**Background**

A specialist maker sells aerial work equipment through dealers to contractors who clean roofs and windows and spray surfaces. They need a multirotor drone that lifts a washing lance and its hose, travels in a van and is set up by one person. Dealers do the repairs with ordinary hand tools. About 150 will be made a year.

**Goals**

- Carry 3 kg of washing kit, with 840 mm between opposite motors.
- Fly for 0.35 h on 1,550 W at 44.4 V nominal, from the 22.2 V packs that dealers already stock and charge.
- Give at least 1.8 times the take-off weight in thrust, for gusts and hose pull.
- Fold by hand, without tools or loose parts, to fit a space 900 by 900 mm and 550 mm high.
- Let the user change packs in the field without tools.

**Constraints**

- Mass ready to fly, with packs and without kit: 12 kg at most.
- The kit hangs from M3 threads at eight places: 74 mm to each side of the centre, and 48 and 95 mm to the front and rear of it. It needs 180 mm of free height under its mounting face when the drone stands on the ground.
- A level landing at 3 g with the full load must leave no lasting damage.
- Water and mild detergent arrive as spray from all sides. The electronics must keep working.
- The user must be able to cut all drive power from outside, without opening anything.
- Works cost: 2,500 euros at most, without packs. At this volume, tooling must stay a small share of that.

The designer's answer:

## What 13.1 kg in the air asks for

I allow 10.1 kg for the aircraft with packs but without its harness, which makes 13.1 kg with the kit. Hover then takes 13.1 × 9.81 / 4 = 32 N from each rotor. I estimate a peak of 69 N per rotor and design the arms for 78 N. At 218 mm from rotor to fold, that is 17 N m.

A 3 g landing puts 13.1 × 9.81 × 3 / 2 = 193 N on each side of the landing gear. At the full 15 kg, this and the gear's stresses below rise by 15%. Packs and kit together load the battery box with 6.8 × 9.81 × 3 = 200 N.

## Four large rotors, folding downward

| Choice | Alternative | Why it loses |
|---|---|---|
| Four 22 inch propellers | Six rotors on the same 840 mm | Neighbours stand 420 mm apart, so propellers shrink to about 385 mm. Disc area falls from 0.98 to 0.70 m² and hover power rises by 18% |
| Arms fold down about a level pin | Arms fold sideways about an upright pin | Thrust would pry across the pin, and all play would tilt the rotor |
| Arms stay attached | Arms unplug | Loose parts and open connectors in the wet |
| One leg per side | Two per side | Twice the sockets, tees and leg tubes |

Neighbouring rotors are 594 mm apart, which leaves 35 mm between discs. The price of four rotors is that losing one brings the aircraft down. The ground under every flight must therefore be fenced off, wide enough for a fall at speed, with the crew outside.

## A fold that thrust closes

The 5 mm pin lies 9 mm below the arm's centre line. Thrust presses the joint faces together at their top, about 20 mm above the pin: 17 N m / 0.020 m = 850 N. In double shear at its 4.7 mm relief, the pin sees 425 / 17.3 = 25 MPa.

A captive collar slides 18 mm, then takes four turns of M32 x 1.5 and draws the moving half home. A greased O-ring resists unwinding, and a ring on the stub shows when the collar is seated. Bronze bushes grip the pin so that a released arm stays where it is. I estimate 1.9 to 2.5 N m of friction against 1.5 N m of arm weight. About 0.002 mm of wear, from 0.01 mm of grip, would let the arm sink, so how many folds they last is to be tested. Renewing them takes a press and a hone.

At the root, two clamps stand 26 mm apart. The outer one is pulled up with 78 × 348 / 26 = 1,040 N.

The arm is a 25 by 22 mm phenolic laminate tube. Where it leaves the hinge, it sees 78 × 184 / 614 = 23 MPa. Carbon would be stiffer, but the cost aim decides for phenolic.

## Rotor drive

| Per rotor | Needed | Available |
|---|---|---|
| Torque in hover | 388 W × 0.85 / 450 rad/s = 0.73 N m | 1.5 N m rated |
| Torque at 69 N | 0.73 × 69 / 32 = 1.6 N m | 3 N m peak, in bursts |
| Speed at 69 N | 4,300 × √(69 / 32) = 6,300 rpm | 6,500 rpm |

The hover speed and the 85% efficiency are estimates. No-load speed is 170 × 44.4 = 7,550 rpm, so the drive is direct. The 3% in hand at 69 N rests on estimates and is to be tested with nearly empty packs. If it is lacking, the stator needs a winding with more rpm per volt. Two 698 bearings carry the shaft. Lift passes through a clip to the lower one, and a wave spring preloads both with 21 N. The speed controller sits under the motor and gives its heat to a finned cover.

Full thrust draws about 1,550 × (69 / 32)^1.5 / 44.4 = 110 A. The flight controller limits the current to 120 A, ahead of a 125 A fuse.

## Leg moments stay out of the thin deck

Two 10 by 12 mm aluminium beams cross the deck and tie the leg sockets together. At the inner screws the moment is 193 × 0.139 = 27 N m. The drilled sections of both beams give 264 mm³, so the stress is 102 MPa.

The leg tube sees 193 × 118 / 614 = 37 MPa at the mouth of its socket. The 16 by 13 mm skid sees 96 × 218 / 227 = 92 MPa beside its tee.

Eight posts hang the battery box from the deck, and the kit's studs screw into their lower ends. Kit loads therefore bypass the middle of the floor.

## Keeping spray out

The canopy squeezes a foam gasket from 3 to 2 mm. Silicone boots close its four arm openings, and rubber bushes close the arm roots. The side panels stand in blind pockets, so the deck has no open slots there. The puck's post has a 7 mm bore for a 2.5 mm lead, which would let water run into the canopy, so a rubber seal fills the bore round the lead. Silicone closes the puck round its floor, under its screw heads and at the shoulder of its post. An O-ring seals each pod's cover and rubber its lead holes, but the joint under the motor has no seal yet and needs a bead of silicone. The battery box is open at its door.

## Pieces for 150 aircraft a year

| Pieces | Material | Process and what it asks of the shape |
|---|---|---|
| Plates, box panels, tray | Phenolic laminate | Routed; round inside corners, cutter reliefs at tabs |
| Arm and leg tubes | Phenolic laminate | Sawn, drilled in jigs |
| Hinge halves | Aluminium 7075-T6 | Turned, then milled |
| Pods, leg sockets, root clamps | Aluminium 6061-T6 | Milled |
| Collars, bells, motor bases, covers | Aluminium 6061-T6 | Turned, most then milled or drilled |
| Hinge pins, motor shafts | Stainless 420 | Turned, hardened, ground; reliefs at shoulders |
| Flux rings | Mild steel S235 | Turned, painted |
| Leg beams, corner posts | Aluminium 6061-T6 | Sawn bar, drilled |
| Canopy | PA6 | Rotationally moulded; even 3 mm wall, openings routed |
| Lid, puck shells, skid tees | PA12 | Printed; no tooling |
| Arm boots | Silicone | Moulded |
| Gaskets and pads | Foam | Laser cut |

Bought: wound stators, magnet rings, speed controllers, propellers, bearings, flight controller, receiver, satellite module, packs, fuses, plugs, lamps and fasteners.

## Wires across an open hinge

Each arm has two power wires and a signal lead in a braided sleeve, 13 mm above the pin. Folding draws out 13 × 85 × π / 180 = 19 mm. The slack slides back into a drained bore in the stub. Rubber bushes grip the harness at both ends. There is no water hose on the aircraft itself; the hose belongs to the kit.

The 8 AWG battery leads to the board are laced under the fuse leads, so that their fields partly cancel at the compass.

## Building and servicing

1. Fit saddles, spacers, sockets, beams, legs and the posts of the battery box to the lower plate, then power board and gasket.
2. Build each arm on the bench. Screw down its leads in view before the pod cover goes on.
3. Lay the arms in their saddles, plug them in, and add caps and upper plate.
4. Fit the electronics, lower the canopy over the arms, and fit the lid.
5. Fit the box's panels and floor to its posts, then the propellers. Slide in the strapped packs on their tray, shut the door, and plug in last.

With the canopy off, the upper plate lifts over the clamp screws' heads, and the arms stay clamped.

## Check against the brief

| Target | Verdict |
|---|---|
| 840 mm diagonal | Met: 2 × (202 + 218) |
| 3 kg kit | To be tested in flight |
| 0.35 h at 1,550 W, 44.4 V | Energy suffices at 1,550 W: 543 of 710 Wh, from two 22.2 V packs of 16 Ah. The buyer has yet to confirm that dealers stock this size. Power to be tested. At the full 15 kg, hover would take about 1,550 × (15 / 13.1)^1.5 = 1,900 W, which misses the target and uses 665 Wh, so the weight of the additions must be saved elsewhere |
| Thrust 1.8 times weight | To be tested; the estimate gives 4 × 69 / 128.5 = 2.1, and 276 / 147 = 1.9 at the full 15 kg |
| Folded size | Met while the blades are level: about 800 by 800 by 465 mm, of 900 by 900 by 550 |
| Folding and packs without tools | Met: hand collars, thumb screws, tray. One person can raise an arm and turn its collar |
| Repairs with hand tools | Met for changing a whole arm, with hex keys. Missed for hinge bushes and motor bearings, which are fitted in line at the works, so dealers need exchange arms |
| 12 kg | To be weighed: 10.1 kg before the harness and other additions, which have 1.9 kg left |
| Kit fixing and height | Met: eight M3 studs in the places asked for, 212 mm of the 180 needed |
| 3 g landing | Beams and skids hold: 117 and 106 MPa at 15 kg, where 6061-T6 yields at about 240. To be tested: the deck, from which the box hangs, box floor, tray, leg tubes and printed tees |
| Spray | Missed: the battery box, the pack plugs outside it and the joints under the motors are not sealed. Still to be worked out are a door that seals round the tray's handle and the packs' leads, tight panel joints, covers for the plugs that come away with them in one pull, and a way out for the packs' heat; then spray and that heat are to be tested |
| Power cut from outside | Met: pulling either pack plug cuts all drives. With the rotors running, the hand would pass under their discs, so the pilot must stop them by radio first. If the link fails, the flight controller must be set to land and stop them by itself |
| 2,500 euros | Not costed. Phenolic laminate, sawn bar, printed pieces and a rotational mould serve it. Quotes must still show the total, and the share of the canopy and boot moulds |

These points stay open until their changes are made and their tests passed:

- The folded rotors sit about 145 mm above the ground, so their 279 mm blades must be turned level first. Neighbouring tips are then less than 10 mm apart. Nothing holds the blades there yet, so the legs need fixed blade rests.
- The root caps are only 4 mm thick at the crown and need a pull test. If they yield, they must be thicker, under a higher upper plate.
- Phenolic arms bend more than carbon ones, and their vibration at rotor speed is untested. If they shake, they need a stiffer tube. Cut edges can take up water and must be varnished.
- The compass may see about 21 µT of stray field at full thrust, also to be tested. That rivals the earth's level field and could send the aircraft astray, so the flight controller corrects it by the current that the power board measures. Each aircraft is calibrated for this up to full thrust, tied down in a fenced place.
- A fault in an arm could burn its thin leads before the 125 A fuse opens: at 400 A, their 2.08 mm² of copper heats by (400 / 2.08)² × 0.0172 / 3.45 = 184 K a second. Each arm therefore has a 60 A fuse on the power board, specified to open within 0.3 s at 400 A, after 55 K. Its rating equals the 60 A to which the speed controller limits its bursts, as a fuse that opens in flight brings the aircraft down. Still to be tested are whether it carries those bursts when warm, whether it breaks a short from full packs, and how hot the leads get between 60 and 120 A, where it opens slowly.

## Wet packs hold up the release

The model that follows doesn't have the blade rests, or the seals for the battery box, the pack plugs and the motor joints. Its release waits for them, for the weight of the additions to be saved elsewhere, and for the tests named above, first those of the arm fuses, the compass and the root caps.

design.py (build123d, millimetres) builds the pieces and their assembly, and ends with product, the parts list, where each made piece names the folder of its shop programs. Its other words: bodies: what moves as one, the first standing still; joins: how the copies of a body hold; joints: a tree, each at 0 in the pose drawn; stops: copies that meet at the end of a range; cables: drawn only; order: each copy with the way it comes from, and how far; show: about six seconds of the product at work; carries: the load of its use; yearly: how many are made in a year; spec: the ratings, loads, sizes and flows of such a product; drives: what moves each axis; tools: tool points with their payload; balances: it walks, flies, swims or balances. Part 1 of 3:

FILE: design.py
import math
from functools import cache

from build123d import *


# ---------------------------------------------------------------- layout
ARM_Z = 366  # centre line of a raised arm
PIN_REACH, PIN_DROP = 202, 9  # fold pin: out from the centre, and under the centre line
ARM_REACH = 218  # fold pin to rotor axis
FOLD = 85
HEADINGS = (45, 135, 225, 315)  # rear right, rear left, front left, front right
BLADE_ANGLES = (91, 91, 92, 94)
TUBE_D, TUBE_BORE, BOND_BORE = 25, 22, 25.2
EDGE = 0.5  # lead-in and edge break
CLEAR = {2.5: 2.9, 3: 3.4, 4: 4.5}  # clearance holes
PITCH = {2.5: 0.45, 3: 0.5, 4: 0.7, 6: 0.75}
INSERT_D, INSERT_L, INSERT_FLANGE = 4, 3, (7, 2)
WASHER = (7, 3.2, 0.5)  # M3
PRINT_PLAY = 0.3  # a side, round what goes into a printed piece
RELIEF_W, RELIEF_DEPTH = 0.7, 0.15  # run-out for the grinding wheel at a shoulder
CLIPS = {3.2: (7, 0.6, 2.7), 6: (12, 0.7, 5.3)}  # DIN 6799, by its groove: outside, thickness, gap

# ---------------------------------------------------------------- centre frame
PLATE_Z, LOWER_T, UPPER_T, FRAME_GAP = 332, 3, 2, 50
DECK_Z = PLATE_Z + LOWER_T
UPPER_Z = DECK_Z + FRAME_GAP
TOP_Z = UPPER_Z + UPPER_T
LOWER_CORNERS, PLATE_ROUND = ((110, 45), (80, 102)), 8
UPPER_CORNERS = ((76, 22), (83, 63), (63, 83), (22, 76))
CLAMP_REACH, CLAMP_W, CLAMP_T, CLAMP_BOLT, CLAMP_GAP = (72, 98), 44, 8, 18.5, 1
CLAMP_EYE, CLAMP_EYE_D, CLAMP_TAP, CLAMP_ROUND = (9, -24), 8, 9.5, 1
PLATE_BOLT, HEAD_HOLE = 11, 6.5  # the upper plate has screws of its own, and lifts off over the heads of the clamp screws
DOWEL_D, DOWEL_L, DOWEL_PROUD, DOWEL_PRESS = 3, 8, 2, 0.02
SPACER_D, SPACER_TAP = 6, 9
SPACERS = ((64, 0), (0, 64), (-64, 0), (0, -64))
LEAD_D, LEAD_HOLE = 6, 9  # 8 AWG leads, and their grommets in the deck
TAB_POCKET = 1.8  # the side panels stand in blind pockets, so that the deck stays tight
UPPER_WINDOW, UPPER_WINDOW_REACH = (20, 26), 54
SUPPLY_WINDOW, SUPPLY_WINDOW_AT = (18, 16), (0, -50)
WINDOW_ROUND = 6

# ---------------------------------------------------------------- canopy, lid and puck
WALL, SHELL, ROW_POINTS = 2, 3, 96  # walls of the printed pieces, and of the canopy
# height, half width, half length, fullness (2 is round), share of the lid's slope
CANOPY_ROWS = ((337, 106, 101, 3.3, 0), (339, 107.4, 103.8, 3.35, 0), (342, 108.8, 106.6, 3.4, 0), (346, 109.8, 108.7, 3.45, 0), (351, 110.3, 110, 3.5, 0),
               (358, 110.2, 110.2, 3.5, 0), (366, 109.4, 109.4, 3.5, 0), (373, 108, 108, 3.5, 0.05), (380, 106, 106, 3.4, 0.15), (386, 103, 103, 3.2, 0.3),
               (391, 99, 99, 3, 0.5), (396, 93, 93, 2.7, 0.75), (400, 87, 87, 2.4, 0.9), (403, 81, 81, 2.15, 1), (405, 76, 76, 2, 1))
RIM_Z, RIM_X, RIM_Y = CANOPY_ROWS[0][:3]
RIM_CORNER, RIM_ROUND, RIM_W = (94, 91), 60, 5  # the flange that presses on the gasket
HORN_L, HORN_R, HORN_RISE, HORN_DROP, HORN_FADE = 24, 26, 1.2, 0.9, 10  # the flare round each arm
ARCH_W, ARCH_FLARE, ARCH_FROM, ARCH_SILL = 35, 6, 108, 328  # the canopy comes down over the arms, and a boot shuts each arch
BOOT_BORE, BOOT_SQUEEZE, BOOT_POCKET = 28.4, 0.3, (22, 6, 12)  # stretched on
RIM_EAR, RIM_EAR_AT, RIM_BLEND = 11, (93, 34), 3.5  # the canopy stands on the flanges of four inserts, which set the squeeze of its gasket
LID_Z, LID_SLOPE, LID_R, HATCH_R = 405, 4.5, 75, 56
LID_SCREW_R, LID_SEAT, LID_SPOT = 62, 5.5, 7.6
LID_CROWN = ((75, 2), (72, 4), (64, 6.5), (52, 8.3), (40, 9.5))
GASKET_R, GASKET_T, GASKET_GROOVE = (67.5, 71.5), 3, 2
LENS_R, LENS_SEAT, LENS_RIM, LENS_TOP, LENS_HOLE = 40, 8, 11, 14, 35
POST_Y, POST_D, POST_Z, PUCK_Z = 54, 24, 418, 442
POST_THREAD, POST_PITCH, POST_SPIGOT, POST_BORE, POST_PAD = 12, 1, 13, 7, 6
POST_NUT_ROOM = 22  # under the lid, inside the wall of the gasket's groove
POST_FLAT, POST_CORD, POST_GLAND = 5, 2.5, (18, 2)  # a flat keeps the compass facing forward, and an O-ring seals the foot
PUCK_R, PUCK_H, PUCK_FLOOR = 36, 23, 4
PUCK_SIDE = ((36, 0), (35.3, 8), (33, 15), (28, 20), (18, 22.3), (0, 23))
PUCK_SCREW_R, GNSS_SCREW_R, GNSS_Z = 29, 20, 14

# ---------------------------------------------------------------- fold joint, from the pin along the arm
STUB_D, STUB_BORE, STUB_START, STUB_FLOOR = 30, 25, -136, -36
STUB_STEP, SLACK_BORE, DRAIN_X, DRAIN_D = -88, 23, -40, 2.5  # shoulder for the root bush, and the drained room for the slack of the harness
WITNESS_W, WITNESS_DEPTH = 0.7, 0.4  # the mouth of a seated collar stands at this ring
LOCK_THREAD, LOCK_PITCH = 32, 1.5  # M32 x 1.5
THREAD_FROM, THREAD_TO, SEAL_END, SEAL_D, LAND_END = -6, -13.5, -16, 29, -22
FACE_X, SLOT_X, SLOT_W, FORK_W, FORK_R, FORK_TOP, STEP_Z = 2, -5, 9, 14, 5, -5, -3.5
PAD_Z, FACE_RELIEF = 7, 0.2  # only the top of the joint face bears, far from the pin
FORK_RUN_OUT = 70  # where the round of the fork leaves along its tangent
WAY_Z, STUB_WAY, KNUCKLE_WAY, WAY_ARC = 4, 18, 13, 220  # the harness passes over the pin
TONGUE_W, TONGUE_R, HEEL_X, STEP_X, CORNER_R = 8, 4.5, 1.5, 6, 2
KEY_W, KEY_X, KEY_R = 7, -3, 8.6
FLANGE_X, SOCKET_X, KNUCKLE_END, KNUCKLE_D = 8, 10, 34, 28
PIN_D, PIN_PLAY, PIN_L, PIN_HEAD, PIN_CLIP, PIN_FLOAT = 5, 0.03, 16, (7, 1.2), 3.2, 0.2
KNURL_D, KNURL_L = 5.06, 2  # keeps the pin from turning in the fork
EYE_D, EYE_FLANGE, EYE_PRESS, EYE_GRIP, EYE_EDGE = 6, (8, 0.4), 0.02, 0.01, 0.3  # friction bushes in the tongue; their bore is sized last, after pressing
COLLAR_D, COLLAR_L, COLLAR_X, COLLAR_LIP = 36, 27, 7, 2
COLLAR_MOUTH, COLLAR_SEAT, COLLAR_THREAD, COLLAR_RELIEF = 32.6, 30.2, (5, 13), 3
MOUTH_L = 4  # the smooth mouth covers the whole groove of the greased O-ring, and a cone leads on to the thread
COLLAR_TRAVEL = COLLAR_X + COLLAR_L - COLLAR_LIP - FLANGE_X
COLLAR_RUN = COLLAR_X + COLLAR_THREAD[0] - THREAD_FROM  # free slide before the thread takes
RING_D, RING_L = 31, 3  # keeps the collar from sliding down the arm
AERIAL_X, AERIAL_THREAD, AERIAL_STUD, AERIAL_SEAT, AERIAL_L = -31, 6, 7, 14.6, 125

# ---------------------------------------------------------------- pod, from the rotor axis on the centre line of the arm
POD_D, POD_TOP, POD_BOTTOM, POD_ROOM, POD_FLOOR, NECK_R = 66, 7, -10, 54, 3, 5
POD_GROOVES, GROOVE_W, GROOVE_DEPTH, GROOVE_ARC, GROOVE_SAW = (1, -4), 1.5, 1, 120, 25
CUFF_D, CUFF_BORE, CUFF_MOUTH, CUFF_FLOOR, CUFF_END = 33, 27, -82, -42, -38
LUG_W, LUG_TIP, LUG_BLEND, PINCH_X, PINCH_Z, SLIT, SLIT_TOP = 12, -27, 7, (-76, -46), -22.5, 1.5, -12
SCALLOP_W, SCALLOP_Z, SCALLOP_R = 18, -21, 5
LOCK_X, LOCK_SEAT, SPOT_D = -64, 16, 5
POD_WAY, POD_WAY_Z, SEAL_OVERSIZE, SEAL_L = 10, -1.5, 1.08, 8
HARNESS = ((2.2, 1, 3.5), (-2.2, 1, 3.5), (0, -2.6, 2))  # plus, minus and throttle lead: across, up, diameter
COAX, BRAID_D = (7, 0, 1.8), 9  # the aerial's lead beside them, and their braided sleeve over the fold
ESC_PITCH, ESC_Z, EAR_D, EAR_BLEND = 30.5, 1, 7, 5.5  # four ears under the roof carry the speed controller
BAND_D, BAND_L, BAND_BORE = 29, 9, 25.05
TUBE_L = ARM_REACH + CUFF_FLOOR - SOCKET_X
SLEEVE_L = CUFF_FLOOR - CUFF_MOUTH - 1
COVER_SCREW_R, COVER_T, COVER_BOSS, COVER_H, COVER_SPIGOT, COVER_ROOM = 30, 2, 52, 6, 4, 48
COVER_SEAL = (1, 3, 51.5)  # O-ring groove: from, to, diameter
FIN_GAP, FIN_PITCH, FIN_DEPTH, FIN_GAPS, FIN_FIRST = 3, 5, 3, 7, -20
LAMP_X, LAMP_W, LAMP_L = 18.5, 7, 16
PHASE_R, PHASE_ANGLES, PHASE_HOLE, PHASE_WIRE = 22.5, (70, 90, 110), 5.8, 3  # the holes pass the lugs

# ---------------------------------------------------------------- motor and propeller, on the same axis
BASE_T, BASE_BOSS, BASE_SPIGOT, MOTOR_SCREW_R = 3, 38, 1.5, 16
SPIGOT_SEAT = BASE_SPIGOT + 0.3  # deeper than the spigot, so that the motor stands on its flange alone
BEARING = (8, 19, 6)  # 698, with two rubber seals
BEARING_SEAT = BEARING[1] + 0.02  # the outer rings are bonded with retaining compound for 150 C, cured in line on a mandrel
JOURNAL_D = BEARING[0] - 0.01  # the inner rings slide on the shaft, so that the wave spring preloads them
POST_OD, POST_TOP, LIP_T, LIP_BORE = 24, 32, 1.5, 16.5
BEARING_Z = (POD_TOP - BASE_SPIGOT, POST_TOP - LIP_T - BEARING[2])
STATOR_D, STATOR_Z, STATOR_H, STATOR_HUB, SLOTS, POLES = 62, 16, 12, 38, 24, 28
BELL_D, YOKE_BORE, YOKE_Z, BELL_Z = 70, 67, 12, 30
BELL_SPIGOT, BELL_ROOM, BELL_ROOF, BELL_SHOULDER, BELL_CROWN = 1.8, 63, 34.5, (33.5, 37), (24.5, 39.5)
HUB_D, HUB_Z, VENT_R, VENT_W, VENT_FLOOR, VENTS, VENT_ARC, VENT_SLOT = 32, 42, 19, 6, 37.5, 6, 34, 4
PILOT_D, PILOT_L, SHAFT_PRESS, SHAFT_CLIP, SHAFT_TAIL = 10, 4, 0.03, 6, 2.2
BUSH_D, BUSH_FLANGE, BUSH_PILOT = 11, 0.8, (11.6, 0.6)
WAVE, WAVES, WAVE_FREE, WAVE_GAP = (16, 12, 0.18), 3, 2.1, 1.2  # at 24 N/mm it preloads the bearings with 21 N
PROP_T, CAP_D, CAP_T, CAP_SCREW_R = 8, 26, 2.5, 9
# radius, leading edge, trailing edge, pitch angle, thickness, rise
BLADE_ROWS = ((8, 13, -13, 0, 7, 0), (21, 14, -14, 2, 6.5, 0), (35, 16, -18, 10, 6, 0), (51, 18, -27, 17, 5, 0), (71, 19, -32, 19, 4.5, 0),
              (97, 20, -31, 16, 4, 0.5), (130, 19, -28, 12, 3.6, 1), (168, 18, -24, 9.5, 3, 2), (205, 17, -19, 8, 2.4, 3),
              (236, 15, -16, 7, 2, 4), (257, 12, -14, 6.5, 1.6, 5), (269, 8, -13, 6, 1.3, 6.5), (276, 1, -13, 6, 1, 8), (279, -8, -13, 6, 0.6, 9))

# ---------------------------------------------------------------- battery box
BOX_W, BOX_L, BOX_Z, PANEL_T, FLOOR_Z, SIDE_X = 154, 200, 216, 2, 221, 68.5
BOX_INSIDE = BOX_L - 2 * PANEL_T
FLOOR_T = 3
TRAY_Z = FLOOR_Z + FLOOR_T
BOX_H = PLATE_Z - TRAY_Z
CORNER_W, CORNER_X, PILLAR_Y, PANEL_SCREW_Z = 6, 74, 48, (243, 314)
CORNER_Y = (BOX_INSIDE - CORNER_W) / 2
TAB_L, TAB_SLOT, TAB_RELIEF = 11, (14, 2.5), 1.5
FRONT_TAB_Z, FLOOR_TAB_X, SIDE_TAB_Y = (234, 277, 320), (-61, -21, 21, 61), (-82, 82)
DOOR_WINDOW, DOOR_WINDOW_Z, DOOR_EAR, DOOR_PLAY, FERRULE_D = (36, 18), 287, 4, 0.5, 5  # the packs' plugs pass the windows
PACK, PACK_X, PAD_T, STRAP_Y, STRAP_W, STRAP_T = (64.5, 190, 76), 32.5, 4, 60, 20, 1
TRAY_T, TRAY_PLAY, TRAY_WINDOW, STRAP_GROOVE = 4, 0.5, (44, 76), (23, 1.5)  # the packs are strapped to a tray on the bench
HANDLE, HANDLE_SLOT = (76, 34), (60, 18)
CATCH_Y, CATCH_NECK, CATCH_HEAD, CATCH_THREAD, CATCH_SLOT, CATCH_MOUTH = -86, (4, 4.5), (7, 1.8), 8, 4.6, 12  # the tray's nose slides under two shoulder screws
PACK_Z = TRAY_Z + TRAY_T + PAD_T
STRAP_X = PACK_X + PACK[0] / 2 + STRAP_T / 2
STUD = (8, 9, 12)  # upper thread, hexagon, lower thread

# ---------------------------------------------------------------- landing gear, a leg measured down from the plate
TRACK, SKID_D, SKID_BORE, SKID_L, FOAM_D, FOAM_L, SPLAY = 440, 16, 13, 640, 36, 152, 23
SKID_Z = FOAM_D / 2
LEG_X = TRACK / 2 - (PLATE_Z - SKID_Z) * math.tan(math.radians(SPLAY))
LEG_REACH = (PLATE_Z - SKID_Z) / math.cos(math.radians(SPLAY))
FOOT_D, FOOT_L, FOOT_FLOOR, FOOT_BASE, FOOT_SPAN, FOOT_W = 29, 40, 10, 14, (-14.5, 17), 44
FOOT_LUG, FOOT_LUG_TIP, FOOT_BLEND, FOOT_PINCH, FOOT_NOTCH = 10, -24, 5, (-19.5, -34.5), (-16, -28, 10)
FOOT_SAW, FOOT_SAW_AT = 40, (-31, -26)
FOOT_SCREW_X, FOOT_SCREW_Y, FOOT_TAP = (-6, 9), 18, 13.5
TEE_D, TEE_L, TEE_SOCKET, TEE_H, TEE_FLOOR, TEE_WEB, TEE_BOLT = 22, 52, 31, 42, 11, 9, (20, 17)
CROSS_PIN, CROSS_HOLE, FOOT_PIN_Z, TEE_PIN_Z = 3, 3.2, -22, 28  # ISO 8752 spring pins keep the leg from turning
BEAM = (200, 10, 12)  # two beams on the deck tie the leg sockets together, and take their moment
LEG_L = LEG_REACH - FOOT_FLOOR - TEE_FLOOR

# ---------------------------------------------------------------- electrics
BOARD_W, BOARD_T, BOARD_HOLE, BOARD_LIFT, BOARD_ROUND = 70, 1.6, 29, 20, 5
BOARD_Z = DECK_Z + BOARD_LIFT
MAIN_PAD, MAIN_HOLE = 12, 5  # battery leads, to either side of the centre
SIGNAL_PLUG = (0, -30)  # JST GH, six ways
ARM_FUSE, ARM_FUSE_REACH = (11, 7, 5), 19  # one in the plus line of each arm
XT60, XT60_PINS, XT60_HOLE, XT60_REACH = (16, 16, 8), 7.2, 2.7, 27  # Amass XT60
PLUG_GRIP = 0.02  # a side
QS9, QS9_PINS, QS9_Y, QS9_EAR = (32, 32, 14), 14, 86, (-12, 19.5)  # QS9 sockets for the packs, which look out over the door
FC, FC_PAD, FC_PAD_AT = (44, 68, 14), (12, 12, 3), (14, 26)
FC_PORT = 11  # from one socket to the next at its ends
FC_RADIO_Y, FC_GNSS_Y, SIGNAL = 26, -14, (6, 9, 4.5)  # sockets at its sides, and the keyed plug that all take
MICRO = (5, 5, 2.8)  # keyed plug of the lamps and the GNSS module
RADIO, RADIO_AT, TAPE_T = (24, 30, 9), (46, -3), 1
FUSE, FUSE_Y, FUSE_SCREW_X = (60, 20, 18), -27.5, 25  # holder for a MIDI fuse
ESC_W, ESC_T, ESC_STAGE, ESC_STAGE_AT = 36, 1.6, (17, 17, 9.2), (3.5, -8.5)  # speed controller: board, and power stage under its heat spreader
TERMINAL, PHASE_Y, SUPPLY_AT, GAP_PAD_T = (6, 3.4), 4, (-15, 3.6), 1.5  # its screw terminals, and its thermal pad
LUG_RING, LUG_T, LUG_BARREL, LUG_SPAN = 5.4, 0.8, 4, (4, 8.5)  # crimped ring lug for M3

UP = (Align.CENTER, Align.CENTER, Align.MIN)
DOWN = (Align.CENTER, Align.CENTER, Align.MAX)


# ================================================================ helpers
def polar(radius, angle):
    return radius * math.cos(math.radians(angle)), radius * math.sin(math.radians(angle))


def ring_of(radius, count, first=0):
    return [polar(radius, first + 360 * i / count) for i in range(count)]


def four(x, y):
    return [(x, y), (-x, y), (-x, -y), (x, -y)]


def on_arms(reach, across):
    """Places at a reach along each of the four arms, to both sides of it."""
    return [tuple((Rot(0, 0, heading) * Pos(reach, side * across)).position)[:2] for heading in HEADINGS for side in (1, -1)]


def section(points, about=Axis.Z):
    """Half the section of a turned piece, from (radius, height) points."""
    with BuildSketch(Plane.XZ) as half:
        Polygon(*[p if about == Axis.Z else p[::-1] for p in points], align=None)
    return half.sketch


def barrel(d, start, end, edge=EDGE):
    """An outside diameter with both edges broken; a negative edge gives a bore with lead-ins."""
    return [(d / 2 - edge, start), (d / 2, start + abs(edge)), (d / 2, end - abs(edge)), (d / 2 - edge, end)]


def blind(d, depth):
    Cylinder(d / 2, depth, align=DOWN, mode=Mode.SUBTRACT)


def tapped(d, depth):
    """A blind thread, drilled three pitches deeper."""
    blind(d, depth)
    blind(d - PITCH[d], depth + 3 * PITCH[d])


def lead_in(d, edge=EDGE):
    Cone(d / 2, d / 2 + edge, edge, align=DOWN, mode=Mode.SUBTRACT)


def groove(root, ends, about=Axis.Z):
    """A square groove round a turned piece."""
    low, high = ends
    revolve(section([(root / 2, low), (2 * root, low), (2 * root, high), (root / 2, high)], about), about, mode=Mode.SUBTRACT)


def lugged(d, width, tip, blend):
    """A round with a pinch lug toward -x, blended in."""
    with BuildSketch() as outline:
        Circle(d / 2)
        Rectangle(-tip, width, align=(Align.MAX, Align.CENTER))
        fillet([v for v in outline.vertices() if tip + 1 < v.X < 0 and abs(abs(v.Y) - width / 2) < 0.01], blend)
    return outline.sketch


def tab(length):
    """A panel's tab, pointing to +y, with a relief for the cutter at each root."""
    Rectangle(TAB_L, length, align=(Align.CENTER, Align.MIN))
    with Locations(*[(side * (TAB_L / 2 + TAB_RELIEF), 0) for side in (1, -1)]):
        Circle(TAB_RELIEF, mode=Mode.SUBTRACT)


# ================================================================ centre frame
CLAMP_HOLES = [place for reach in CLAMP_REACH for place in on_arms(reach, CLAMP_BOLT)]
CAP_HOLES = [place for reach in CLAMP_REACH for place in on_arms(reach, PLATE_BOLT)]
POSTS = four(CORNER_X, CORNER_Y) + four(CORNER_X, PILLAR_Y)
FOOT_HOLES = [place for x in FOOT_SCREW_X for place in four(LEG_X + x, FOOT_SCREW_Y)]
STANDOFFS = ring_of(BOARD_HOLE * math.sqrt(2), 4)
QS9_HOLES = [(side * PACK_X + ear * QS9_EAR[1], QS9_Y + QS9_EAR[0]) for side in (1, -1) for ear in (1, -1)]
LEAD_HOLES = [(side * MAIN_PAD, 0) for side in (1, -1)]
FUSE_HOLES = [(side * FUSE_SCREW_X, FUSE_Y) for side in (1, -1)]
CANOPY_SCREWS = four(*RIM_EAR_AT)
LOWER_HOLES = [*CLAMP_HOLES, *POSTS, *SPACERS, *STANDOFFS, *QS9_HOLES, *FUSE_HOLES, *CANOPY_SCREWS]


def round_outline(corners):
    """All four quarters of a plate, from the corners of the first."""
    half = [*corners, *[(-x, y) for x, y in corners[::-1]]]
    return half + [(-x, -y) for x, y in half]


def make_lower_plate():
    with BuildPart() as plate:
        with BuildSketch() as outline:
            Polygon(*round_outline(LOWER_CORNERS), align=None)
            fillet(outline.vertices(), PLATE_ROUND)
        extrude(amount=LOWER_T)
        with BuildSketch():
            with Locations(*four(SIDE_X, SIDE_TAB_Y[1])):
                SlotOverall(*TAB_SLOT, rotation=90)
        extrude(amount=TAB_POCKET, mode=Mode.SUBTRACT)
        with Locations(*LEAD_HOLES):
            Hole(LEAD_HOLE / 2)
        with Locations(*LOWER_HOLES):
            Hole(CLEAR[3] / 2)
        with Locations(*FOOT_HOLES):
            Hole(CLEAR[4] / 2)
    return plate.part


def make_upper_plate():
    with BuildPart() as plate:
        with BuildSketch() as outline:
            Polygon(*round_outline(UPPER_CORNERS), align=None)
            fillet(outline.vertices(), WINDOW_ROUND)
            with PolarLocations(UPPER_WINDOW_REACH, 4, HEADINGS[0]):
                RectangleRounded(*UPPER_WINDOW, WINDOW_ROUND, mode=Mode.SUBTRACT)
            with Locations(SUPPLY_WINDOW_AT):
                RectangleRounded(*SUPPLY_WINDOW, WINDOW_ROUND, mode=Mode.SUBTRACT)
        extrude(amount=UPPER_T)
        with Locations(*CAP_HOLES, *SPACERS):
            Hole(CLEAR[3] / 2)
        with Locations(*CLAMP_HOLES):
            Hole(HEAD_HOLE / 2)
    return plate.part


def clamp_half(low, high):
    """Half a clamp round the stub, between two heights over its centre line."""
    with BuildSketch() as outline:
        with Locations((0, (low + high) / 2)):
            RectangleRounded(CLAMP_W, high - low, CLAMP_ROUND)
        Circle(STUB_D / 2, mode=Mode.SUBTRACT)
    return outline.sketch


def make_root_saddle():
    with BuildPart() as saddle:
        extrude(clamp_half(DECK_Z - ARM_Z, -CLAMP_GAP / 2), CLAMP_T / 2, both=True)
        with Locations(*[(side * CLAMP_EYE[0], CLAMP_EYE[1]) for side in (1, -1)]):
            Hole(CLAMP_EYE_D / 2)
        for height, turn in ((-CLAMP_GAP / 2, -90), (DECK_Z - ARM_Z, 90)):
            with Locations(*[Location((side * CLAMP_BOLT, height, 0), (turn, 0, 0)) for side in (1, -1)]):
                tapped(3, CLAMP_TAP)
        with Locations(Rot(-90, 0, 0)):
            blind(DOWEL_D - DOWEL_PRESS, STUB_D / 2 + DOWEL_L - DOWEL_PROUD)
    return saddle.part


def make_root_cap():
    with BuildPart() as cap:
        extrude(clamp_half(CLAMP_GAP / 2, UPPER_Z - ARM_Z), CLAMP_T / 2, both=True)
        for across, d in ((CLAMP_BOLT, CLEAR[3]), (PLATE_BOLT, 3)):
            with Locations(*[Location((side * across, 0, 0), (90, 0, 0)) for side in (1, -1)]):
                Hole(d / 2)
    return cap.part


def pillar(length):
    with BuildPart() as rod:
        revolve(section([(0, 0), *barrel(SPACER_D, 0, length, 0.3), (0, length)]), Axis.Z)
        with Locations(Pos(0, 0, length), Rot(180, 0, 0)):
            tapped(3, SPACER_TAP)
    return rod.part


def make_frame_spacer():
    return pillar(FRAME_GAP)


# ================================================================ canopy, lid and puck
LID = Pos(0, 0, LID_Z) * Rot(LID_SLOPE, 0, 0)
LID_SCREWS = ring_of(LID_SCREW_R, 3, -90)


def rounded_square(half_x, half_y, fullness, angle):
    c, s = polar(1, angle)
    return polar((abs(c / half_x) ** fullness + abs(s / half_y) ** fullness) ** (-1 / fullness), angle)


def canopy_row(z, half_x, half_y, fullness, slope):
    """Points round a rounded square, which is drawn out into a horn toward each arm."""
    points, height = [], (z - ARM_Z) / (HORN_RISE if z > ARM_Z else HORN_DROP)
    for step in range(ROW_POINTS):
        x, y = rounded_square(half_x, half_y, fullness, 360 * step / ROW_POINTS)
        off_axis = math.hypot((abs(x) - abs(y)) / math.sqrt(2), height)
        horn = HORN_L / math.sqrt(2) * math.exp(-(off_axis / HORN_R) ** 4) * min(1, (LID_Z - z) / HORN_FADE, (z - RIM_Z) / HORN_FADE)
        points.append((Pos(0, 0, z) * Rot(slope * LID_SLOPE, 0, 0) * Pos(x + math.copysign(horn, x), y + math.copysign(horn, y))).position)
    return points


def skin(rows):
    """A smooth solid through rings of points, each laid as four quarters."""
    def quarter(row, start, count=ROW_POINTS // 4):
        run = [row[(start + i) % ROW_POINTS] for i in range(-1, count + 2)]
        return Edge.make_spline(run[1:-1], [(run[2] - run[0]) / 2, (run[-1] - run[-3]) / 2], parameters=list(range(count + 1)), scale=False)
    return Solid.make_loft([Wire([quarter(row, k * ROW_POINTS // 4) for k in range(4)]) for row in rows])


@cache
def canopy_body():
    return skin([canopy_row(*row) for row in CANOPY_ROWS])


def canopy_room():
    """The inside: one wall in from the outside, the floor and the seat of the lid."""
    rows, inside = [canopy_row(*row) for row in CANOPY_ROWS], []
    for below, row, above in zip([rows[0], *rows], rows, rows[1:]):
        inside.append([p - (row[(i + 1) % ROW_POINTS] - row[i - 1]).cross(above[i] - below[i]).normalized() * SHELL for i, p in enumerate(row)])
    floor = [a + (b - a) * (RIM_Z + SHELL - a.Z) / (b.Z - a.Z) for a, b in zip(*inside[:2])]
    return skin([floor, *inside[2:], [(LID * Pos(x, y, -SHELL)).position for x, y in ring_of(LID_R, ROW_POINTS)]])


def rim(inset):
    """The line of the canopy's rim: four bowed sides with round corners."""
    x, y = RIM_X - inset, RIM_Y - inset
    corners, middles = four(RIM_CORNER[0] * x / RIM_X, RIM_CORNER[1] * y / RIM_Y), [(0, y), (-x, 0), (0, -y), (x, 0)]
    with BuildSketch() as outline:
        with BuildLine():
            for start, middle, end in zip(corners, middles, corners[1:] + corners[:1]):
                ThreePointArc(start, middle, end)
        make_face()
        fillet(outline.vertices(), RIM_ROUND - inset)
    return outline.sketch


def floor_window():
    """What is cut from the floor of the canopy: it leaves the flange, and an ear for each screw."""
    with BuildSketch() as outline:
        add(rim(RIM_W))
        with Locations(*[(x + math.copysign(RIM_EAR / 2, x), y) for x, y in CANOPY_SCREWS]):
            SlotCenterToCenter(RIM_EAR, RIM_EAR, mode=Mode.SUBTRACT)
        fillet([max(flank.vertices(), key=lambda v: abs(v.X)) for flank in outline.edges().filter_by(GeomType.LINE)], RIM_BLEND)
    return outline.sketch


def arch(more, reach):
    """The opening for an arm, so much wider all round, at a reach along x: round above, and widening down past the rim."""
    (x, y), sill = polar(ARCH_W / 2 + more, ARCH_FLARE), ARCH_SILL - ARM_Z
    foot = x + (y - sill) * math.tan(math.radians(ARCH_FLARE))
    with BuildSketch(Plane((reach, 0, ARM_Z), x_dir=(0, 1, 0), z_dir=(1, 0, 0))) as outline:
        with BuildLine():
            ThreePointArc((x, y), (0, ARCH_W / 2 + more), (-x, y))
            Polyline((x, y), (foot, sill), (-foot, sill), (-x, y))
        make_face()
    return outline.sketch


def hatch():
    """The opening under the lid, with room for the nut of the post."""
    with BuildSketch() as outline:
        Circle(HATCH_R)
        with Locations((0, POST_Y)):
            Circle(POST_D / 2 + 1)
    return outline.sketch


ARCH_L = 2 * HORN_R


def make_canopy():
    """With its gasket, the four boots and the lid it shuts the electronics off from the spray."""
    with BuildPart() as canopy:
        add(canopy_body())
        add(canopy_room(), mode=Mode.SUBTRACT)
        with BuildSketch(Plane.XY.offset(DECK_Z)):
            add(floor_window())
            with Locations(*CANOPY_SCREWS):
                Circle(INSERT_D / 2)
        extrude(amount=RIM_Z + SHELL + 1 - DECK_Z, mode=Mode.SUBTRACT)
        with BuildSketch(Plane(LID)):
            add(hatch())
            with Locations(*LID_SCREWS):
                Circle(INSERT_D / 2)
        extrude(amount=SHELL + 1, both=True, mode=Mode.SUBTRACT)
        with PolarLocations(0, 4, HEADINGS[0]):
            add(extrude(arch(0, ARCH_FROM), ARCH_L, dir=(1, 0, 0), mode=Mode.PRIVATE), mode=Mode.SUBTRACT)
    return canopy.part


def make_deck_gasket():
    with BuildPart() as gasket:
        extrude(rim(0), GASKET_T, dir=(0, 0, 1))
        extrude(rim(RIM_W), GASKET_T, dir=(0, 0, 1), mode=Mode.SUBTRACT)
    return gasket.part


BOOT_FROM = CLAMP_REACH[1] + CLAMP_T / 2


def boot_hollows():
    """The bore for the stub, and a pocket under it that evens the walls."""
    width, height, depth = BOOT_POCKET
    with BuildPart() as hollows:
        with Locations(Location((BOOT_FROM, 0, ARM_Z), (0, 90, 0))):
            Cylinder(BOOT_BORE / 2, ARCH_L, align=UP)
        with BuildSketch(Plane.YZ.offset(BOOT_FROM)):
            with Locations((0, (RIM_Z + ARM_Z - STUB_D / 2) / 2)):
                SlotOverall(width, height)
        extrude(amount=depth)
    return hollows.part


@cache
def make_arm_boot():
    """Fills the arch round an arm, flush with the horn. It grips the stub and stands on the gasket, and the edge of the arch presses into it."""
    with BuildPart() as boot:
        extrude(arch(BOOT_SQUEEZE, BOOT_FROM), ARCH_L, dir=(1, 0, 0))
        add(Rot(0, 0, -HEADINGS[0]) * canopy_body(), mode=Mode.INTERSECT)
        add(boot_hollows(), mode=Mode.SUBTRACT)
    return boot.part


def post_hole():
    """The hole for a spigot of the post, with its flat."""
    with BuildSketch() as outline:
        Circle(POST_THREAD / 2 + PRINT_PLAY)
        with Locations((0, -POST_FLAT - PRINT_PLAY)):
            Rectangle(POST_D, POST_D, align=(Align.CENTER, Align.MAX), mode=Mode.SUBTRACT)
    return outline.sketch


def make_lid():
    post = LID.inverse() * Pos(0, POST_Y, POST_Z)
    with BuildPart() as lid:
        with BuildSketch(Plane.XZ):
            with BuildLine():
                Spline(*LID_CROWN)
                Polyline(LID_CROWN[-1], (LENS_R, LENS_SEAT), (LENS_HOLE, LENS_SEAT), (LENS_HOLE, LENS_SEAT - WALL), (HATCH_R - 4, LENS_SEAT - WALL),
                         (HATCH_R, 0), (GASKET_R[0] - EDGE, 0), (GASKET_R[0] - EDGE, GASKET_GROOVE), (GASKET_R[1] + EDGE, GASKET_GROOVE),
                         (GASKET_R[1] + EDGE, 0), (LID_R, 0), LID_CROWN[0])
            make_face()
        revolve(axis=Axis.Z)
        with Locations(*[(x, y, LID_SEAT) for x, y in LID_SCREWS]):
            CounterBoreHole(CLEAR[3] / 2, LID_SPOT / 2, 0.01)
        with Locations(post):  # level pad for the post
            Cylinder(POST_D / 2 + 1, POST_PAD, align=DOWN)
            blind(*POST_GLAND)
            with Locations((0, 0, -POST_PAD)):
                blind(POST_NUT_ROOM, POST_PAD + WALL)
        extrude(post * post_hole(), POST_SPIGOT, both=True, mode=Mode.SUBTRACT)
    return lid.part


def make_lid_gasket():
    with BuildPart() as gasket:
        Cylinder(GASKET_R[1], GASKET_T, align=UP)
        Hole(GASKET_R[0])
    return gasket.part


def make_lid_lens():
    """The red window over the flight controller's status lamp."""
    with BuildPart() as lens:
        with BuildSketch(Plane.XZ):
            with BuildLine():
                TangentArc((0, LENS_TOP), (LENS_R - PRINT_PLAY, LENS_RIM), tangent=(1, 0))
                Polyline((LENS_R - PRINT_PLAY, LENS_RIM), (LENS_R - PRINT_PLAY, LENS_SEAT), (LENS_HOLE, LENS_SEAT), (LENS_HOLE - 1, LENS_RIM - 1.5))
                TangentArc((0, LENS_TOP - WALL), (LENS_HOLE - 1, LENS_RIM - 1.5), tangent=(1, 0))
                Line((0, LENS_TOP - WALL), (0, LENS_TOP))
            make_face()
        revolve(axis=Axis.Z)
    return lens.part


POST_L = PUCK_Z - POST_Z
POST_OUTSIDE = [*barrel(POST_THREAD, -POST_SPIGOT, 1, 0.8)[:2], (POST_THREAD / 2, 0), *barrel(POST_D, 0, POST_L), (POST_THREAD / 2, POST_L),
                *barrel(POST_THREAD, POST_L - 1, POST_L + POST_SPIGOT - 2, 0.8)[2:]]


def make_puck_post():
    with BuildPart() as post:
        revolve(section([(POST_BORE / 2, POST_OUTSIDE[0][1]), *POST_OUTSIDE, (POST_BORE / 2, POST_OUTSIDE[-1][1])]), Axis.Z)
        with Locations((0, -POST_FLAT, -POST_SPIGOT), (0, -POST_FLAT, POST_L)):
            Box(POST_D, POST_D, POST_SPIGOT, align=(Align.CENTER, Align.MAX, Align.MIN), mode=Mode.SUBTRACT)
    return post.part


def make_puck_base():
    with BuildPart() as base:
        Cylinder(PUCK_R - WALL - 0.6, PUCK_FLOOR, align=UP)
        with Locations(*ring_of(GNSS_SCREW_R, 3, -90)):
            Cylinder(2.7, GNSS_Z, align=UP)
        with Locations(*[(x, y, GNSS_Z) for x, y in ring_of(GNSS_SCREW_R, 3, -90)]):
            blind(1.7, 7)
        extrude(post_hole(), PUCK_FLOOR, both=True, mode=Mode.SUBTRACT)
        with Locations(*[Location((x, y, 0), (180, 0, 0)) for x, y in ring_of(PUCK_SCREW_R, 3, 90)]):
            CounterBoreHole(1.25, 2.5, 2)
    return base.part


def make_puck_cap():
    inside = [(PUCK_R - WALL, 0), *[(r - WALL, z - WALL * z / PUCK_H) for r, z in PUCK_SIDE[1:-1]], (0, PUCK_H - WALL)]
    with BuildPart() as cap:
        with BuildSketch(Plane.XZ):
            with BuildLine():
                for curve in (PUCK_SIDE, inside):
                    Spline(*curve, tangents=((0, 1), (-1, 0)))
                Line(PUCK_SIDE[0], inside[0])
                Line(PUCK_SIDE[-1], inside[-1])
            make_face()
        revolve(axis=Axis.Z)
        with PolarLocations(PUCK_SCREW_R, 3, 90):  # screw bosses
            with Locations((0, 0, PUCK_FLOOR)):
                Cylinder(3, 10, align=UP)
                Box(5.5, 3, 6, align=(Align.MIN, Align.CENTER, Align.MIN))
            with Locations(Location((0, 0, PUCK_FLOOR), (180, 0, 0))):
                blind(1.8, 7)
    return cap.part


# ================================================================ fold joint
STUB_OUTSIDE = [*barrel(STUB_D, STUB_START, 0)[:2], (STUB_D / 2, LAND_END - 1), (LOCK_THREAD / 2, LAND_END), (LOCK_THREAD / 2, THREAD_FROM - 1),
                (STUB_D / 2, THREAD_FROM), (STUB_D / 2, FORK_R)]
STUB_INSIDE = [(SLACK_BORE / 2, STUB_FLOOR), (SLACK_BORE / 2, STUB_STEP), (STUB_BORE / 2, STUB_STEP), *barrel(STUB_BORE, STUB_START, 0, -EDGE)[1::-1]]
WITNESS = (LOCK_THREAD - 2 * WITNESS_DEPTH, (COLLAR_X - COLLAR_TRAVEL - WITNESS_W, COLLAR_X - COLLAR_TRAVEL))
PIN_AT = (0, -PIN_DROP)
FORK_ARC = math.degrees(math.asin((FORK_TOP + PIN_DROP) / FORK_R))


def fork_profile():
    """The end of the fork about the pin: start, middle and end of its round, and the end of the run-out."""
    start, middle, end = [Vector(*PIN_AT) + Vector(*polar(FORK_R, a)) for a in (FORK_ARC, 0, -FORK_RUN_OUT)]
    return start, middle, end, end + Vector(*polar(FORK_R, -FORK_RUN_OUT - 90))


def make_hinge_stub():
    """The fixed half of the fold joint."""
    start, middle, end, run_out = fork_profile()
    with BuildPart() as stub:
        revolve(section([(0, STUB_FLOOR), *STUB_INSIDE, *STUB_OUTSIDE, (0, FORK_R)], Axis.X), Axis.X)
        groove(SEAL_D, (SEAL_END, THREAD_TO), Axis.X)
        groove(*WITNESS, Axis.X)
        with BuildSketch(Plane.YZ.offset(FACE_X)):  # joint face, leaving the fork
            Circle(COLLAR_D / 2)
            with Locations((0, FORK_TOP)):
                Rectangle(FORK_W, STUB_D, align=(Align.CENTER, Align.MAX), mode=Mode.SUBTRACT)
        extrude(amount=FORK_R, mode=Mode.SUBTRACT)
        with BuildSketch(Plane.YZ.offset(FACE_X)):  # relief under the pad
            with Locations((0, PAD_Z)):
                Rectangle(COLLAR_D, COLLAR_D, align=(Align.CENTER, Align.MAX))
            with Locations((0, FORK_TOP)):
                Rectangle(FORK_W, STUB_D, align=(Align.CENTER, Align.MAX), mode=Mode.SUBTRACT)
        extrude(amount=-FACE_RELIEF, mode=Mode.SUBTRACT)
        with BuildSketch(Plane.YZ.offset(SLOT_X)):  # slot, and seats for the pin's head and clip
            with Locations((0, WAY_Z)):
                Rectangle(SLOT_W, STUB_D, align=(Align.CENTER, Align.MAX))
            with Locations(*[(side * (FORK_W + STUB_D) / 2, STEP_Z - STUB_D / 2) for side in (1, -1)]):
                RectangleRounded(STUB_D, STUB_D, CORNER_R)
        extrude(amount=3 * FORK_R, mode=Mode.SUBTRACT)
        with BuildSketch(Plane.XZ):
            with BuildLine():
                ThreePointArc(start, middle, end)
                Polyline(end, run_out, (2 * FORK_R, run_out.Y), (2 * FORK_R, start.Y), start)
            make_face()
        extrude(amount=FORK_W, both=True, mode=Mode.SUBTRACT)
        with BuildSketch(Plane.XY.offset(FORK_TOP)):  # lead-in for the tongue
            Polygon(*[(FORK_R - back, side * (SLOT_W / 2 + EDGE - back)) for back, side in ((0, 1), (EDGE, 1), (EDGE, -1), (0, -1))], align=None)
        extrude(amount=STUB_D, dir=(0, 0, -1), mode=Mode.SUBTRACT)
        with Locations(Location((FORK_R, 0, WAY_Z), (0, 90, 0))):
            blind(STUB_WAY, FORK_R - STUB_FLOOR + 1)
        with Locations(Location((FACE_X, 0, WAY_Z), (0, 90, 0))):
            lead_in(STUB_WAY)
        with Locations(Location((0, FORK_W / 2, -PIN_DROP), (-90, 0, 0))):
            blind(PIN_D, FORK_W)
            lead_in(PIN_D, EYE_EDGE)
        with Locations(*[(reach - PIN_REACH, 0, -STUB_BORE / 2 + 1) for reach in CLAMP_REACH]):  # dowel holes
            blind(DOWEL_D + 0.1, 4)
        with Locations((DRAIN_X, 0, 0)):
            blind(DRAIN_D, STUB_D)
        with Locations((AERIAL_X, 0, 0)):  # takes the aerial on one arm
            blind(AERIAL_THREAD, STUB_D)
        with Locations((AERIAL_X, 0, -AERIAL_SEAT)):
            blind(10, 1)
    return stub.part


KNUCKLE_OUTSIDE = [(STUB_D / 2, -TONGUE_R), (STUB_D / 2, FLANGE_X), (KNUCKLE_D / 2, FLANGE_X), *barrel(KNUCKLE_D, 0, KNUCKLE_END, 0.3)[2:]]
KNUCKLE_INSIDE = [(BOND_BORE / 2, SOCKET_X), *barrel(BOND_BORE, 0, KNUCKLE_END, -0.3)[2:]]


def tongue_profile():
    """The tongue about the pin: its round, then the heel, which lies on the end of the slot when the arm hangs."""
    cos, sin = polar(1, FOLD)
    heel, end = [Vector(x, (SLOT_X - x * cos) / sin) for x in (HEEL_X, SOCKET_X)]
    leave = math.degrees(math.atan2(heel.Y, heel.X) - math.acos(TONGUE_R / heel.length))
    return [Vector(*PIN_AT) + p for p in (*[Vector(*polar(TONGUE_R, a)) for a in (90, 180, leave)], heel, end)]


def make_hinge_knuckle():
    """The moving half of the fold joint."""
    top, nose, leave, heel, end = tongue_profile()
    with BuildPart() as knuckle:
        revolve(section([(0, -TONGUE_R), *KNUCKLE_OUTSIDE, *KNUCKLE_INSIDE[::-1], (0, SOCKET_X)], Axis.X), Axis.X)
        with BuildSketch(Plane.YZ.offset(FACE_X)):  # joint face, leaving the key and the tongue
            with Locations((0, WAY_Z)):
                Circle(KEY_R)
                Rectangle(KEY_W, KEY_R, align=(Align.CENTER, Align.MIN), mode=Mode.INTERSECT)
            with Locations((0, top.Y)):
                Rectangle(TONGUE_W, STUB_D, align=(Align.CENTER, Align.MAX))
        kept = extrude(amount=-STUB_D, mode=Mode.PRIVATE)
        with BuildSketch(Plane.YZ.offset(FACE_X)):
            Circle(COLLAR_D / 2)
        add(extrude(amount=-STUB_D, mode=Mode.PRIVATE) - kept, mode=Mode.SUBTRACT)
        with Locations((KEY_X, 0, 0)):
            Box(STUB_D, STUB_D, STUB_D, align=(Align.MAX, Align.CENTER, Align.MIN), mode=Mode.SUBTRACT)
        with BuildSketch(Plane.YZ.offset(STEP_X)):  # room for the fork
            with Locations(*[(side * (TONGUE_W + STUB_D) / 2, STEP_Z - STUB_D / 2) for side in (1, -1)]):
                RectangleRounded(STUB_D, STUB_D, CORNER_R)
        extrude(amount=-STUB_D, mode=Mode.SUBTRACT)
        with BuildSketch(Plane.XZ):
            with BuildLine():
                ThreePointArc(top, nose, leave)
                Polyline(leave, heel, end, (end.X, -STUB_D), (-STUB_D, -STUB_D), (-STUB_D, top.Y), top)
            make_face()
        extrude(amount=STUB_D, both=True, mode=Mode.SUBTRACT)
        with Locations(Location((0, 0, WAY_Z), (0, 90, 0))):
            Hole(KNUCKLE_WAY / 2)
        with Locations(Location((FACE_X, 0, WAY_Z), (0, 90, 0))):  # the edge that the harness bends over
            Cone(KNUCKLE_WAY / 2 + EDGE, KNUCKLE_WAY / 2, EDGE, WAY_ARC, rotation=(0, 0, -WAY_ARC / 2), align=(None, None, Align.MIN), mode=Mode.SUBTRACT)
        with Locations(*[Location((0, side * TONGUE_W / 2, -PIN_DROP), (-90 * side, 0, 0)) for side in (1, -1)]):
            blind(EYE_D, TONGUE_W)
            lead_in(EYE_D, EYE_EDGE)
    return knuckle.part


PIN_OUTSIDE = [*barrel(PIN_D - PIN_PLAY, -PIN_L, 0)[:2], ((PIN_D - PIN_PLAY) / 2, -KNURL_L), (KNURL_D / 2, -KNURL_L), (KNURL_D / 2, 0), (PIN_HEAD[0] / 2, 0),
               *barrel(PIN_HEAD[0], 0, PIN_HEAD[1], 0.3)[2:]]
PIN_GROOVE = (-FORK_W - PIN_FLOAT - CLIPS[PIN_CLIP][1] - 0.1, -FORK_W - PIN_FLOAT)
PIN_RELIEF = (PIN_D - 2 * RELIEF_DEPTH, (-KNURL_L - RELIEF_W, -KNURL_L))


def make_hinge_pin():
    with BuildPart() as pin:
        revolve(section([(0, -PIN_L), *PIN_OUTSIDE, (0, PIN_HEAD[1])]), Axis.Z)
        groove(PIN_CLIP, PIN_GROOVE)
        groove(*PIN_RELIEF)
    return pin.part


def make_hinge_bush():
    """Two are pressed into the tongue, then honed in line to suit their greased pin. They brake the arm with 1.9 to 2.5 N m, against 1.5 of its weight;
    their flanges take the side play."""
    (flange_d, flange_t), length, outside, bore = EYE_FLANGE, TONGUE_W / 2 - 0.1, (EYE_D + EYE_PRESS) / 2, (PIN_D - PIN_PLAY - EYE_GRIP) / 2
    with BuildPart() as eye:
        revolve(section([(bore, -length), (outside - 0.2, -length), (outside, 0.4 - length), (outside, 0), (flange_d / 2, 0), (flange_d / 2 - EYE_EDGE, flange_t),
                         (bore + EYE_EDGE, flange_t), (bore, flange_t - EYE_EDGE)]), Axis.Z)
    return eye.part


def collar_inside(thread_d):
    start, end = COLLAR_THREAD
    cone = MOUTH_L + (start - MOUTH_L) * (COLLAR_MOUTH - thread_d) / (COLLAR_MOUTH - LOCK_THREAD + LOCK_PITCH)
    return [*barrel(COLLAR_MOUTH, 0, start, -EDGE)[:2], (COLLAR_MOUTH / 2, MOUTH_L), (thread_d / 2, cone), (thread_d / 2, end + COLLAR_RELIEF),
            (COLLAR_SEAT / 2, end + COLLAR_RELIEF), (COLLAR_SEAT / 2, COLLAR_L - COLLAR_LIP), (KNUCKLE_D / 2 + 0.1, COLLAR_L - COLLAR_LIP), (KNUCKLE_D / 2 + 0.1, COLLAR_L)]


def make_lock_collar():
    with BuildPart() as collar:
        revolve(section([*barrel(COLLAR_D, 0, COLLAR_L), *collar_inside(LOCK_THREAD)[::-1]]), Axis.Z)
        with Locations((0, 0, COLLAR_THREAD[1])):  # thread relief
            Cylinder(COLLAR_MOUTH / 2, COLLAR_RELIEF, align=UP, mode=Mode.SUBTRACT)
    return collar.part


def bush(d, bore, start, end, edge=0.3):
    with BuildPart() as ring:
        revolve(section([*barrel(d, start, end, edge), (bore / 2, end), (bore / 2, start)]), Axis.Z)
    return ring.part


def make_stop_ring():
    return bush(RING_D, BOND_BORE, 0, RING_L)


def tube(d, bore, length):
    with BuildPart() as piece:
        Cylinder(d / 2, length, align=UP)
        Hole(bore / 2)
    return piece.part


LOCK_HOLE = 2.6
TUBE_LOCK = ARM_REACH + LOCK_X - SOCKET_X


def make_arm_tube():
    with BuildPart() as arm:
        Cylinder(TUBE_D / 2, TUBE_L, align=UP)
        Hole(TUBE_BORE / 2)
        with Locations(Location((0, 0, TUBE_LOCK), (90, 0, 0))):
            Hole(LOCK_HOLE / 2)  # bonded in a jig that holds these holes in line with the fold pin
    return arm.part


SLEEVE_OUTSIDE = [*barrel(BAND_D, -BAND_L, 0)[:2], (BAND_D / 2, 0), (CUFF_BORE / 2 - 0.02, 0), *barrel(CUFF_BORE - 0.04, 0, SLEEVE_L, 0.3)[2:]]
SLEEVE_INSIDE = [*barrel(BAND_BORE, -BAND_L, 0, -EDGE)[:2], (BAND_BORE / 2, SLEEVE_L)]


def make_reducing_sleeve():
    with BuildPart() as sleeve:
        revolve(section([*SLEEVE_OUTSIDE, *SLEEVE_INSIDE[::-1]]), Axis.Z)
        Box(BAND_D, SLIT, 3 * SLEEVE_L, align=(Align.MIN, Align.CENTER, Align.CENTER), mode=Mode.SUBTRACT)
        with Locations(Location((0, 0, LOCK_X - CUFF_MOUTH), (90, 0, 0))):
            Hole(CLEAR[2.5] / 2)
    return sleeve.part


# ================================================================ pod
COVER_SCREWS, MOTOR_SCREWS, CAP_SCREWS = ring_of(COVER_SCREW_R, 4, 45), ring_of(MOTOR_SCREW_R, 4), ring_of(CAP_SCREW_R, 4, 45)
ESC_SCREWS = four(ESC_PITCH / 2, ESC_PITCH / 2)
PHASES = [polar(PHASE_R, angle) for angle in PHASE_ANGLES]
COVER_TAP = 7
NECK_AT = (CUFF_END + NECK_R, math.sqrt((POD_D / 2 + NECK_R) ** 2 - (CUFF_END + NECK_R) ** 2))
CUFF_PLANE = Plane((CUFF_MOUTH, 0, 0), x_dir=(0, 0, 1), z_dir=(1, 0, 0))

SCALLOP_X = sum(PINCH_X) / 2


def pod_outline():
    """The round of the pod, and its neck toward the cuff."""
    with BuildSketch() as outline:
        with Locations((CUFF_END, 0)):
            Rectangle(-CUFF_END, 2 * NECK_AT[1] * POD_D / (POD_D + 2 * NECK_R), align=(Align.MIN, Align.CENTER))
        with Locations(NECK_AT, (NECK_AT[0], -NECK_AT[1])):
            Circle(NECK_R, mode=Mode.SUBTRACT)
        Circle(POD_D / 2)
    return outline.sketch


def roof_pocket():
    """The room over the speed controller, between its four ears."""
    with BuildSketch() as outline:
        Circle(POD_ROOM / 2)
        with PolarLocations(ESC_PITCH / math.sqrt(2) + EAR_D / 2, 4, 45):
            SlotCenterToCenter(EAR_D, EAR_D, mode=Mode.SUBTRACT)
        offset(amount=-EAR_BLEND)
        offset(amount=EAR_BLEND)
    return outline.sketch


def make_pod():
    saw_path = POD_D / 2 - GROOVE_DEPTH + GROOVE_SAW / 2
    with BuildPart() as pod:
        extrude(Pos(0, 0, POD_BOTTOM) * pod_outline(), POD_TOP - POD_BOTTOM, dir=(0, 0, 1))
        for z in POD_GROOVES:  # cooling grooves
            with BuildSketch(Plane.XY.offset(z)):
                SlotArc(Edge.make_circle(saw_path, start_angle=-GROOVE_ARC, end_angle=GROOVE_ARC), GROOVE_SAW)
            extrude(amount=GROOVE_W, mode=Mode.SUBTRACT)
        extrude(CUFF_PLANE * lugged(CUFF_D, LUG_W, LUG_TIP, LUG_BLEND), CUFF_END - CUFF_MOUTH, dir=(1, 0, 0))
        with BuildSketch(Plane.XZ):
            with Locations((SCALLOP_X, SCALLOP_Z - SCALLOP_W / 2)):
                RectangleRounded(SCALLOP_W, SCALLOP_W, SCALLOP_R)
        extrude(amount=LUG_W, both=True, mode=Mode.SUBTRACT)
        with Locations(Location((CUFF_MOUTH, 0, 0), (0, -90, 0))):
            blind(CUFF_BORE, CUFF_FLOOR - CUFF_MOUTH)
            lead_in(CUFF_BORE)
        with Locations(Location((CUFF_MOUTH, 0, POD_WAY_Z), (0, -90, 0))):
            blind(POD_WAY, -CUFF_MOUTH)
        with Locations((CUFF_MOUTH, 0, SLIT_TOP)):
            Box(CUFF_END - CUFF_MOUTH, SLIT, CUFF_D, align=(Align.MIN, Align.CENTER, Align.MAX), mode=Mode.SUBTRACT)
        with Locations(*[Location((x, LUG_W / 2, PINCH_Z), (-90, 0, 0)) for x in PINCH_X]):
            blind(CLEAR[3], LUG_W / 2)
            blind(3, LUG_W)
        with Locations(*[Location((LOCK_X, side * LOCK_SEAT, 0), (-90 * side, 0, 0)) for side in (1, -1)]):
            blind(2.5, 4)
            Cylinder(SPOT_D / 2, 1, align=UP, mode=Mode.SUBTRACT)
        with Locations(Location((0, 0, POD_BOTTOM), (180, 0, 0))):  # room for the speed controller
            blind(POD_ROOM, ESC_Z - POD_BOTTOM)
            lead_in(POD_ROOM)
            with Locations(*COVER_SCREWS):
                tapped(2.5, COVER_TAP)
        extrude(Pos(0, 0, ESC_Z) * roof_pocket(), POD_TOP - POD_FLOOR - ESC_Z, dir=(0, 0, 1), mode=Mode.SUBTRACT)
        with Locations((0, 0, POD_TOP)):  # motor seat
            CounterBoreHole(LIP_BORE / 2, POST_OD / 2, SPIGOT_SEAT, POD_FLOOR)
            with Locations(*MOTOR_SCREWS):
                blind(CLEAR[3], POD_FLOOR)
            with Locations(*PHASES):
                blind(PHASE_HOLE, POD_FLOOR)
            with Locations(*ESC_SCREWS):
                blind(3, POD_TOP - ESC_Z)
    return pod.part


COVER_OUTSIDE = [*barrel(COVER_BOSS, -COVER_H, 0, 1.5)[:2], (COVER_BOSS / 2, -COVER_T), *barrel(POD_D, -COVER_T, 0, 0.3), (POD_ROOM / 2 - 0.05, 0),
                 *barrel(POD_ROOM - 0.1, 0, COVER_SPIGOT, 0.3)[2:]]
FIN_X = [FIN_FIRST + i * FIN_PITCH for i in range(FIN_GAPS)]


def make_pod_cover():
    """Closes the pod, and cools the speed controller through the gap pad that it presses on the heat spreader."""
    with BuildPart() as cover:
        revolve(section([(0, -COVER_H), *COVER_OUTSIDE, (COVER_ROOM / 2, COVER_SPIGOT), (COVER_ROOM / 2, -1), (0, -1)]), Axis.Z)
        groove(COVER_SEAL[2], COVER_SEAL[:2])
        with Locations(*[(x, 0, -COVER_H) for x in FIN_X]):
            Box(FIN_GAP, POD_D, FIN_DEPTH, align=UP, mode=Mode.SUBTRACT)
        with BuildSketch():
            with Locations((LAMP_X, 0)):
                SlotOverall(LAMP_L, LAMP_W, rotation=90)
        extrude(amount=-COVER_H, mode=Mode.SUBTRACT)
        with Locations(*COVER_SCREWS):
            Hole(CLEAR[2.5] / 2)
    return cover.part


# ================================================================ motor
BASE_OUTSIDE = [*barrel(POST_OD - 0.05, BEARING_Z[0], POD_TOP, 0.3)[:2], (POST_OD / 2 - 0.025, POD_TOP), *barrel(POD_D, POD_TOP, POD_TOP + BASE_T),
                (BASE_BOSS / 2, POD_TOP + BASE_T), (BASE_BOSS / 2, STATOR_Z), (POST_OD / 2 - 0.025, STATOR_Z), *barrel(POST_OD - 0.05, 0, POST_TOP)[2:]]
BASE_INSIDE = [*barrel(BEARING_SEAT, BEARING_Z[0], 0, -0.3)[:2], (BEARING_SEAT / 2, POST_TOP - LIP_T), (LIP_BORE / 2, POST_TOP - LIP_T), (LIP_BORE / 2, POST_TOP)]


def make_motor_base():
    with BuildPart() as base:
        revolve(section([*BASE_OUTSIDE, *BASE_INSIDE[::-1]]), Axis.Z)
        with Locations(*MOTOR_SCREWS):
            Hole(3 / 2)
        with Locations(*PHASES):
            Hole(PHASE_HOLE / 2)
    return base.part


RACE_SPACER = (BEARING[1] - 0.1, LIP_BORE, BEARING_Z[0] + BEARING[2], BEARING_Z[1])
BUSH_BORE, BUSH_FOOT, BUSH_TOP = BEARING[0] + 0.1, BEARING_Z[1] + BEARING[2], BELL_ROOF - WAVE_GAP
BUSH_OUTSIDE = [*barrel(BUSH_D, BUSH_FOOT, BUSH_TOP, 0.2)[:2], (BUSH_D / 2, BUSH_TOP - BUSH_FLANGE), *barrel(WAVE[0], BUSH_TOP - BUSH_FLANGE, BUSH_TOP, 0.2),
                (BUSH_PILOT[0] / 2, BUSH_TOP), (BUSH_PILOT[0] / 2, BUSH_TOP + BUSH_PILOT[1])]


def make_race_spacer():
    return bush(*RACE_SPACER, 0.2)


def make_preload_bush():
    """Centres the wave washer, carries its push to the upper inner ring, and throws water off the bearing."""
    with BuildPart() as seat:
        revolve(section([(BUSH_BORE / 2, BUSH_FOOT), *BUSH_OUTSIDE, (BUSH_BORE / 2, BUSH_TOP + BUSH_PILOT[1])]), Axis.Z)
    return seat.part
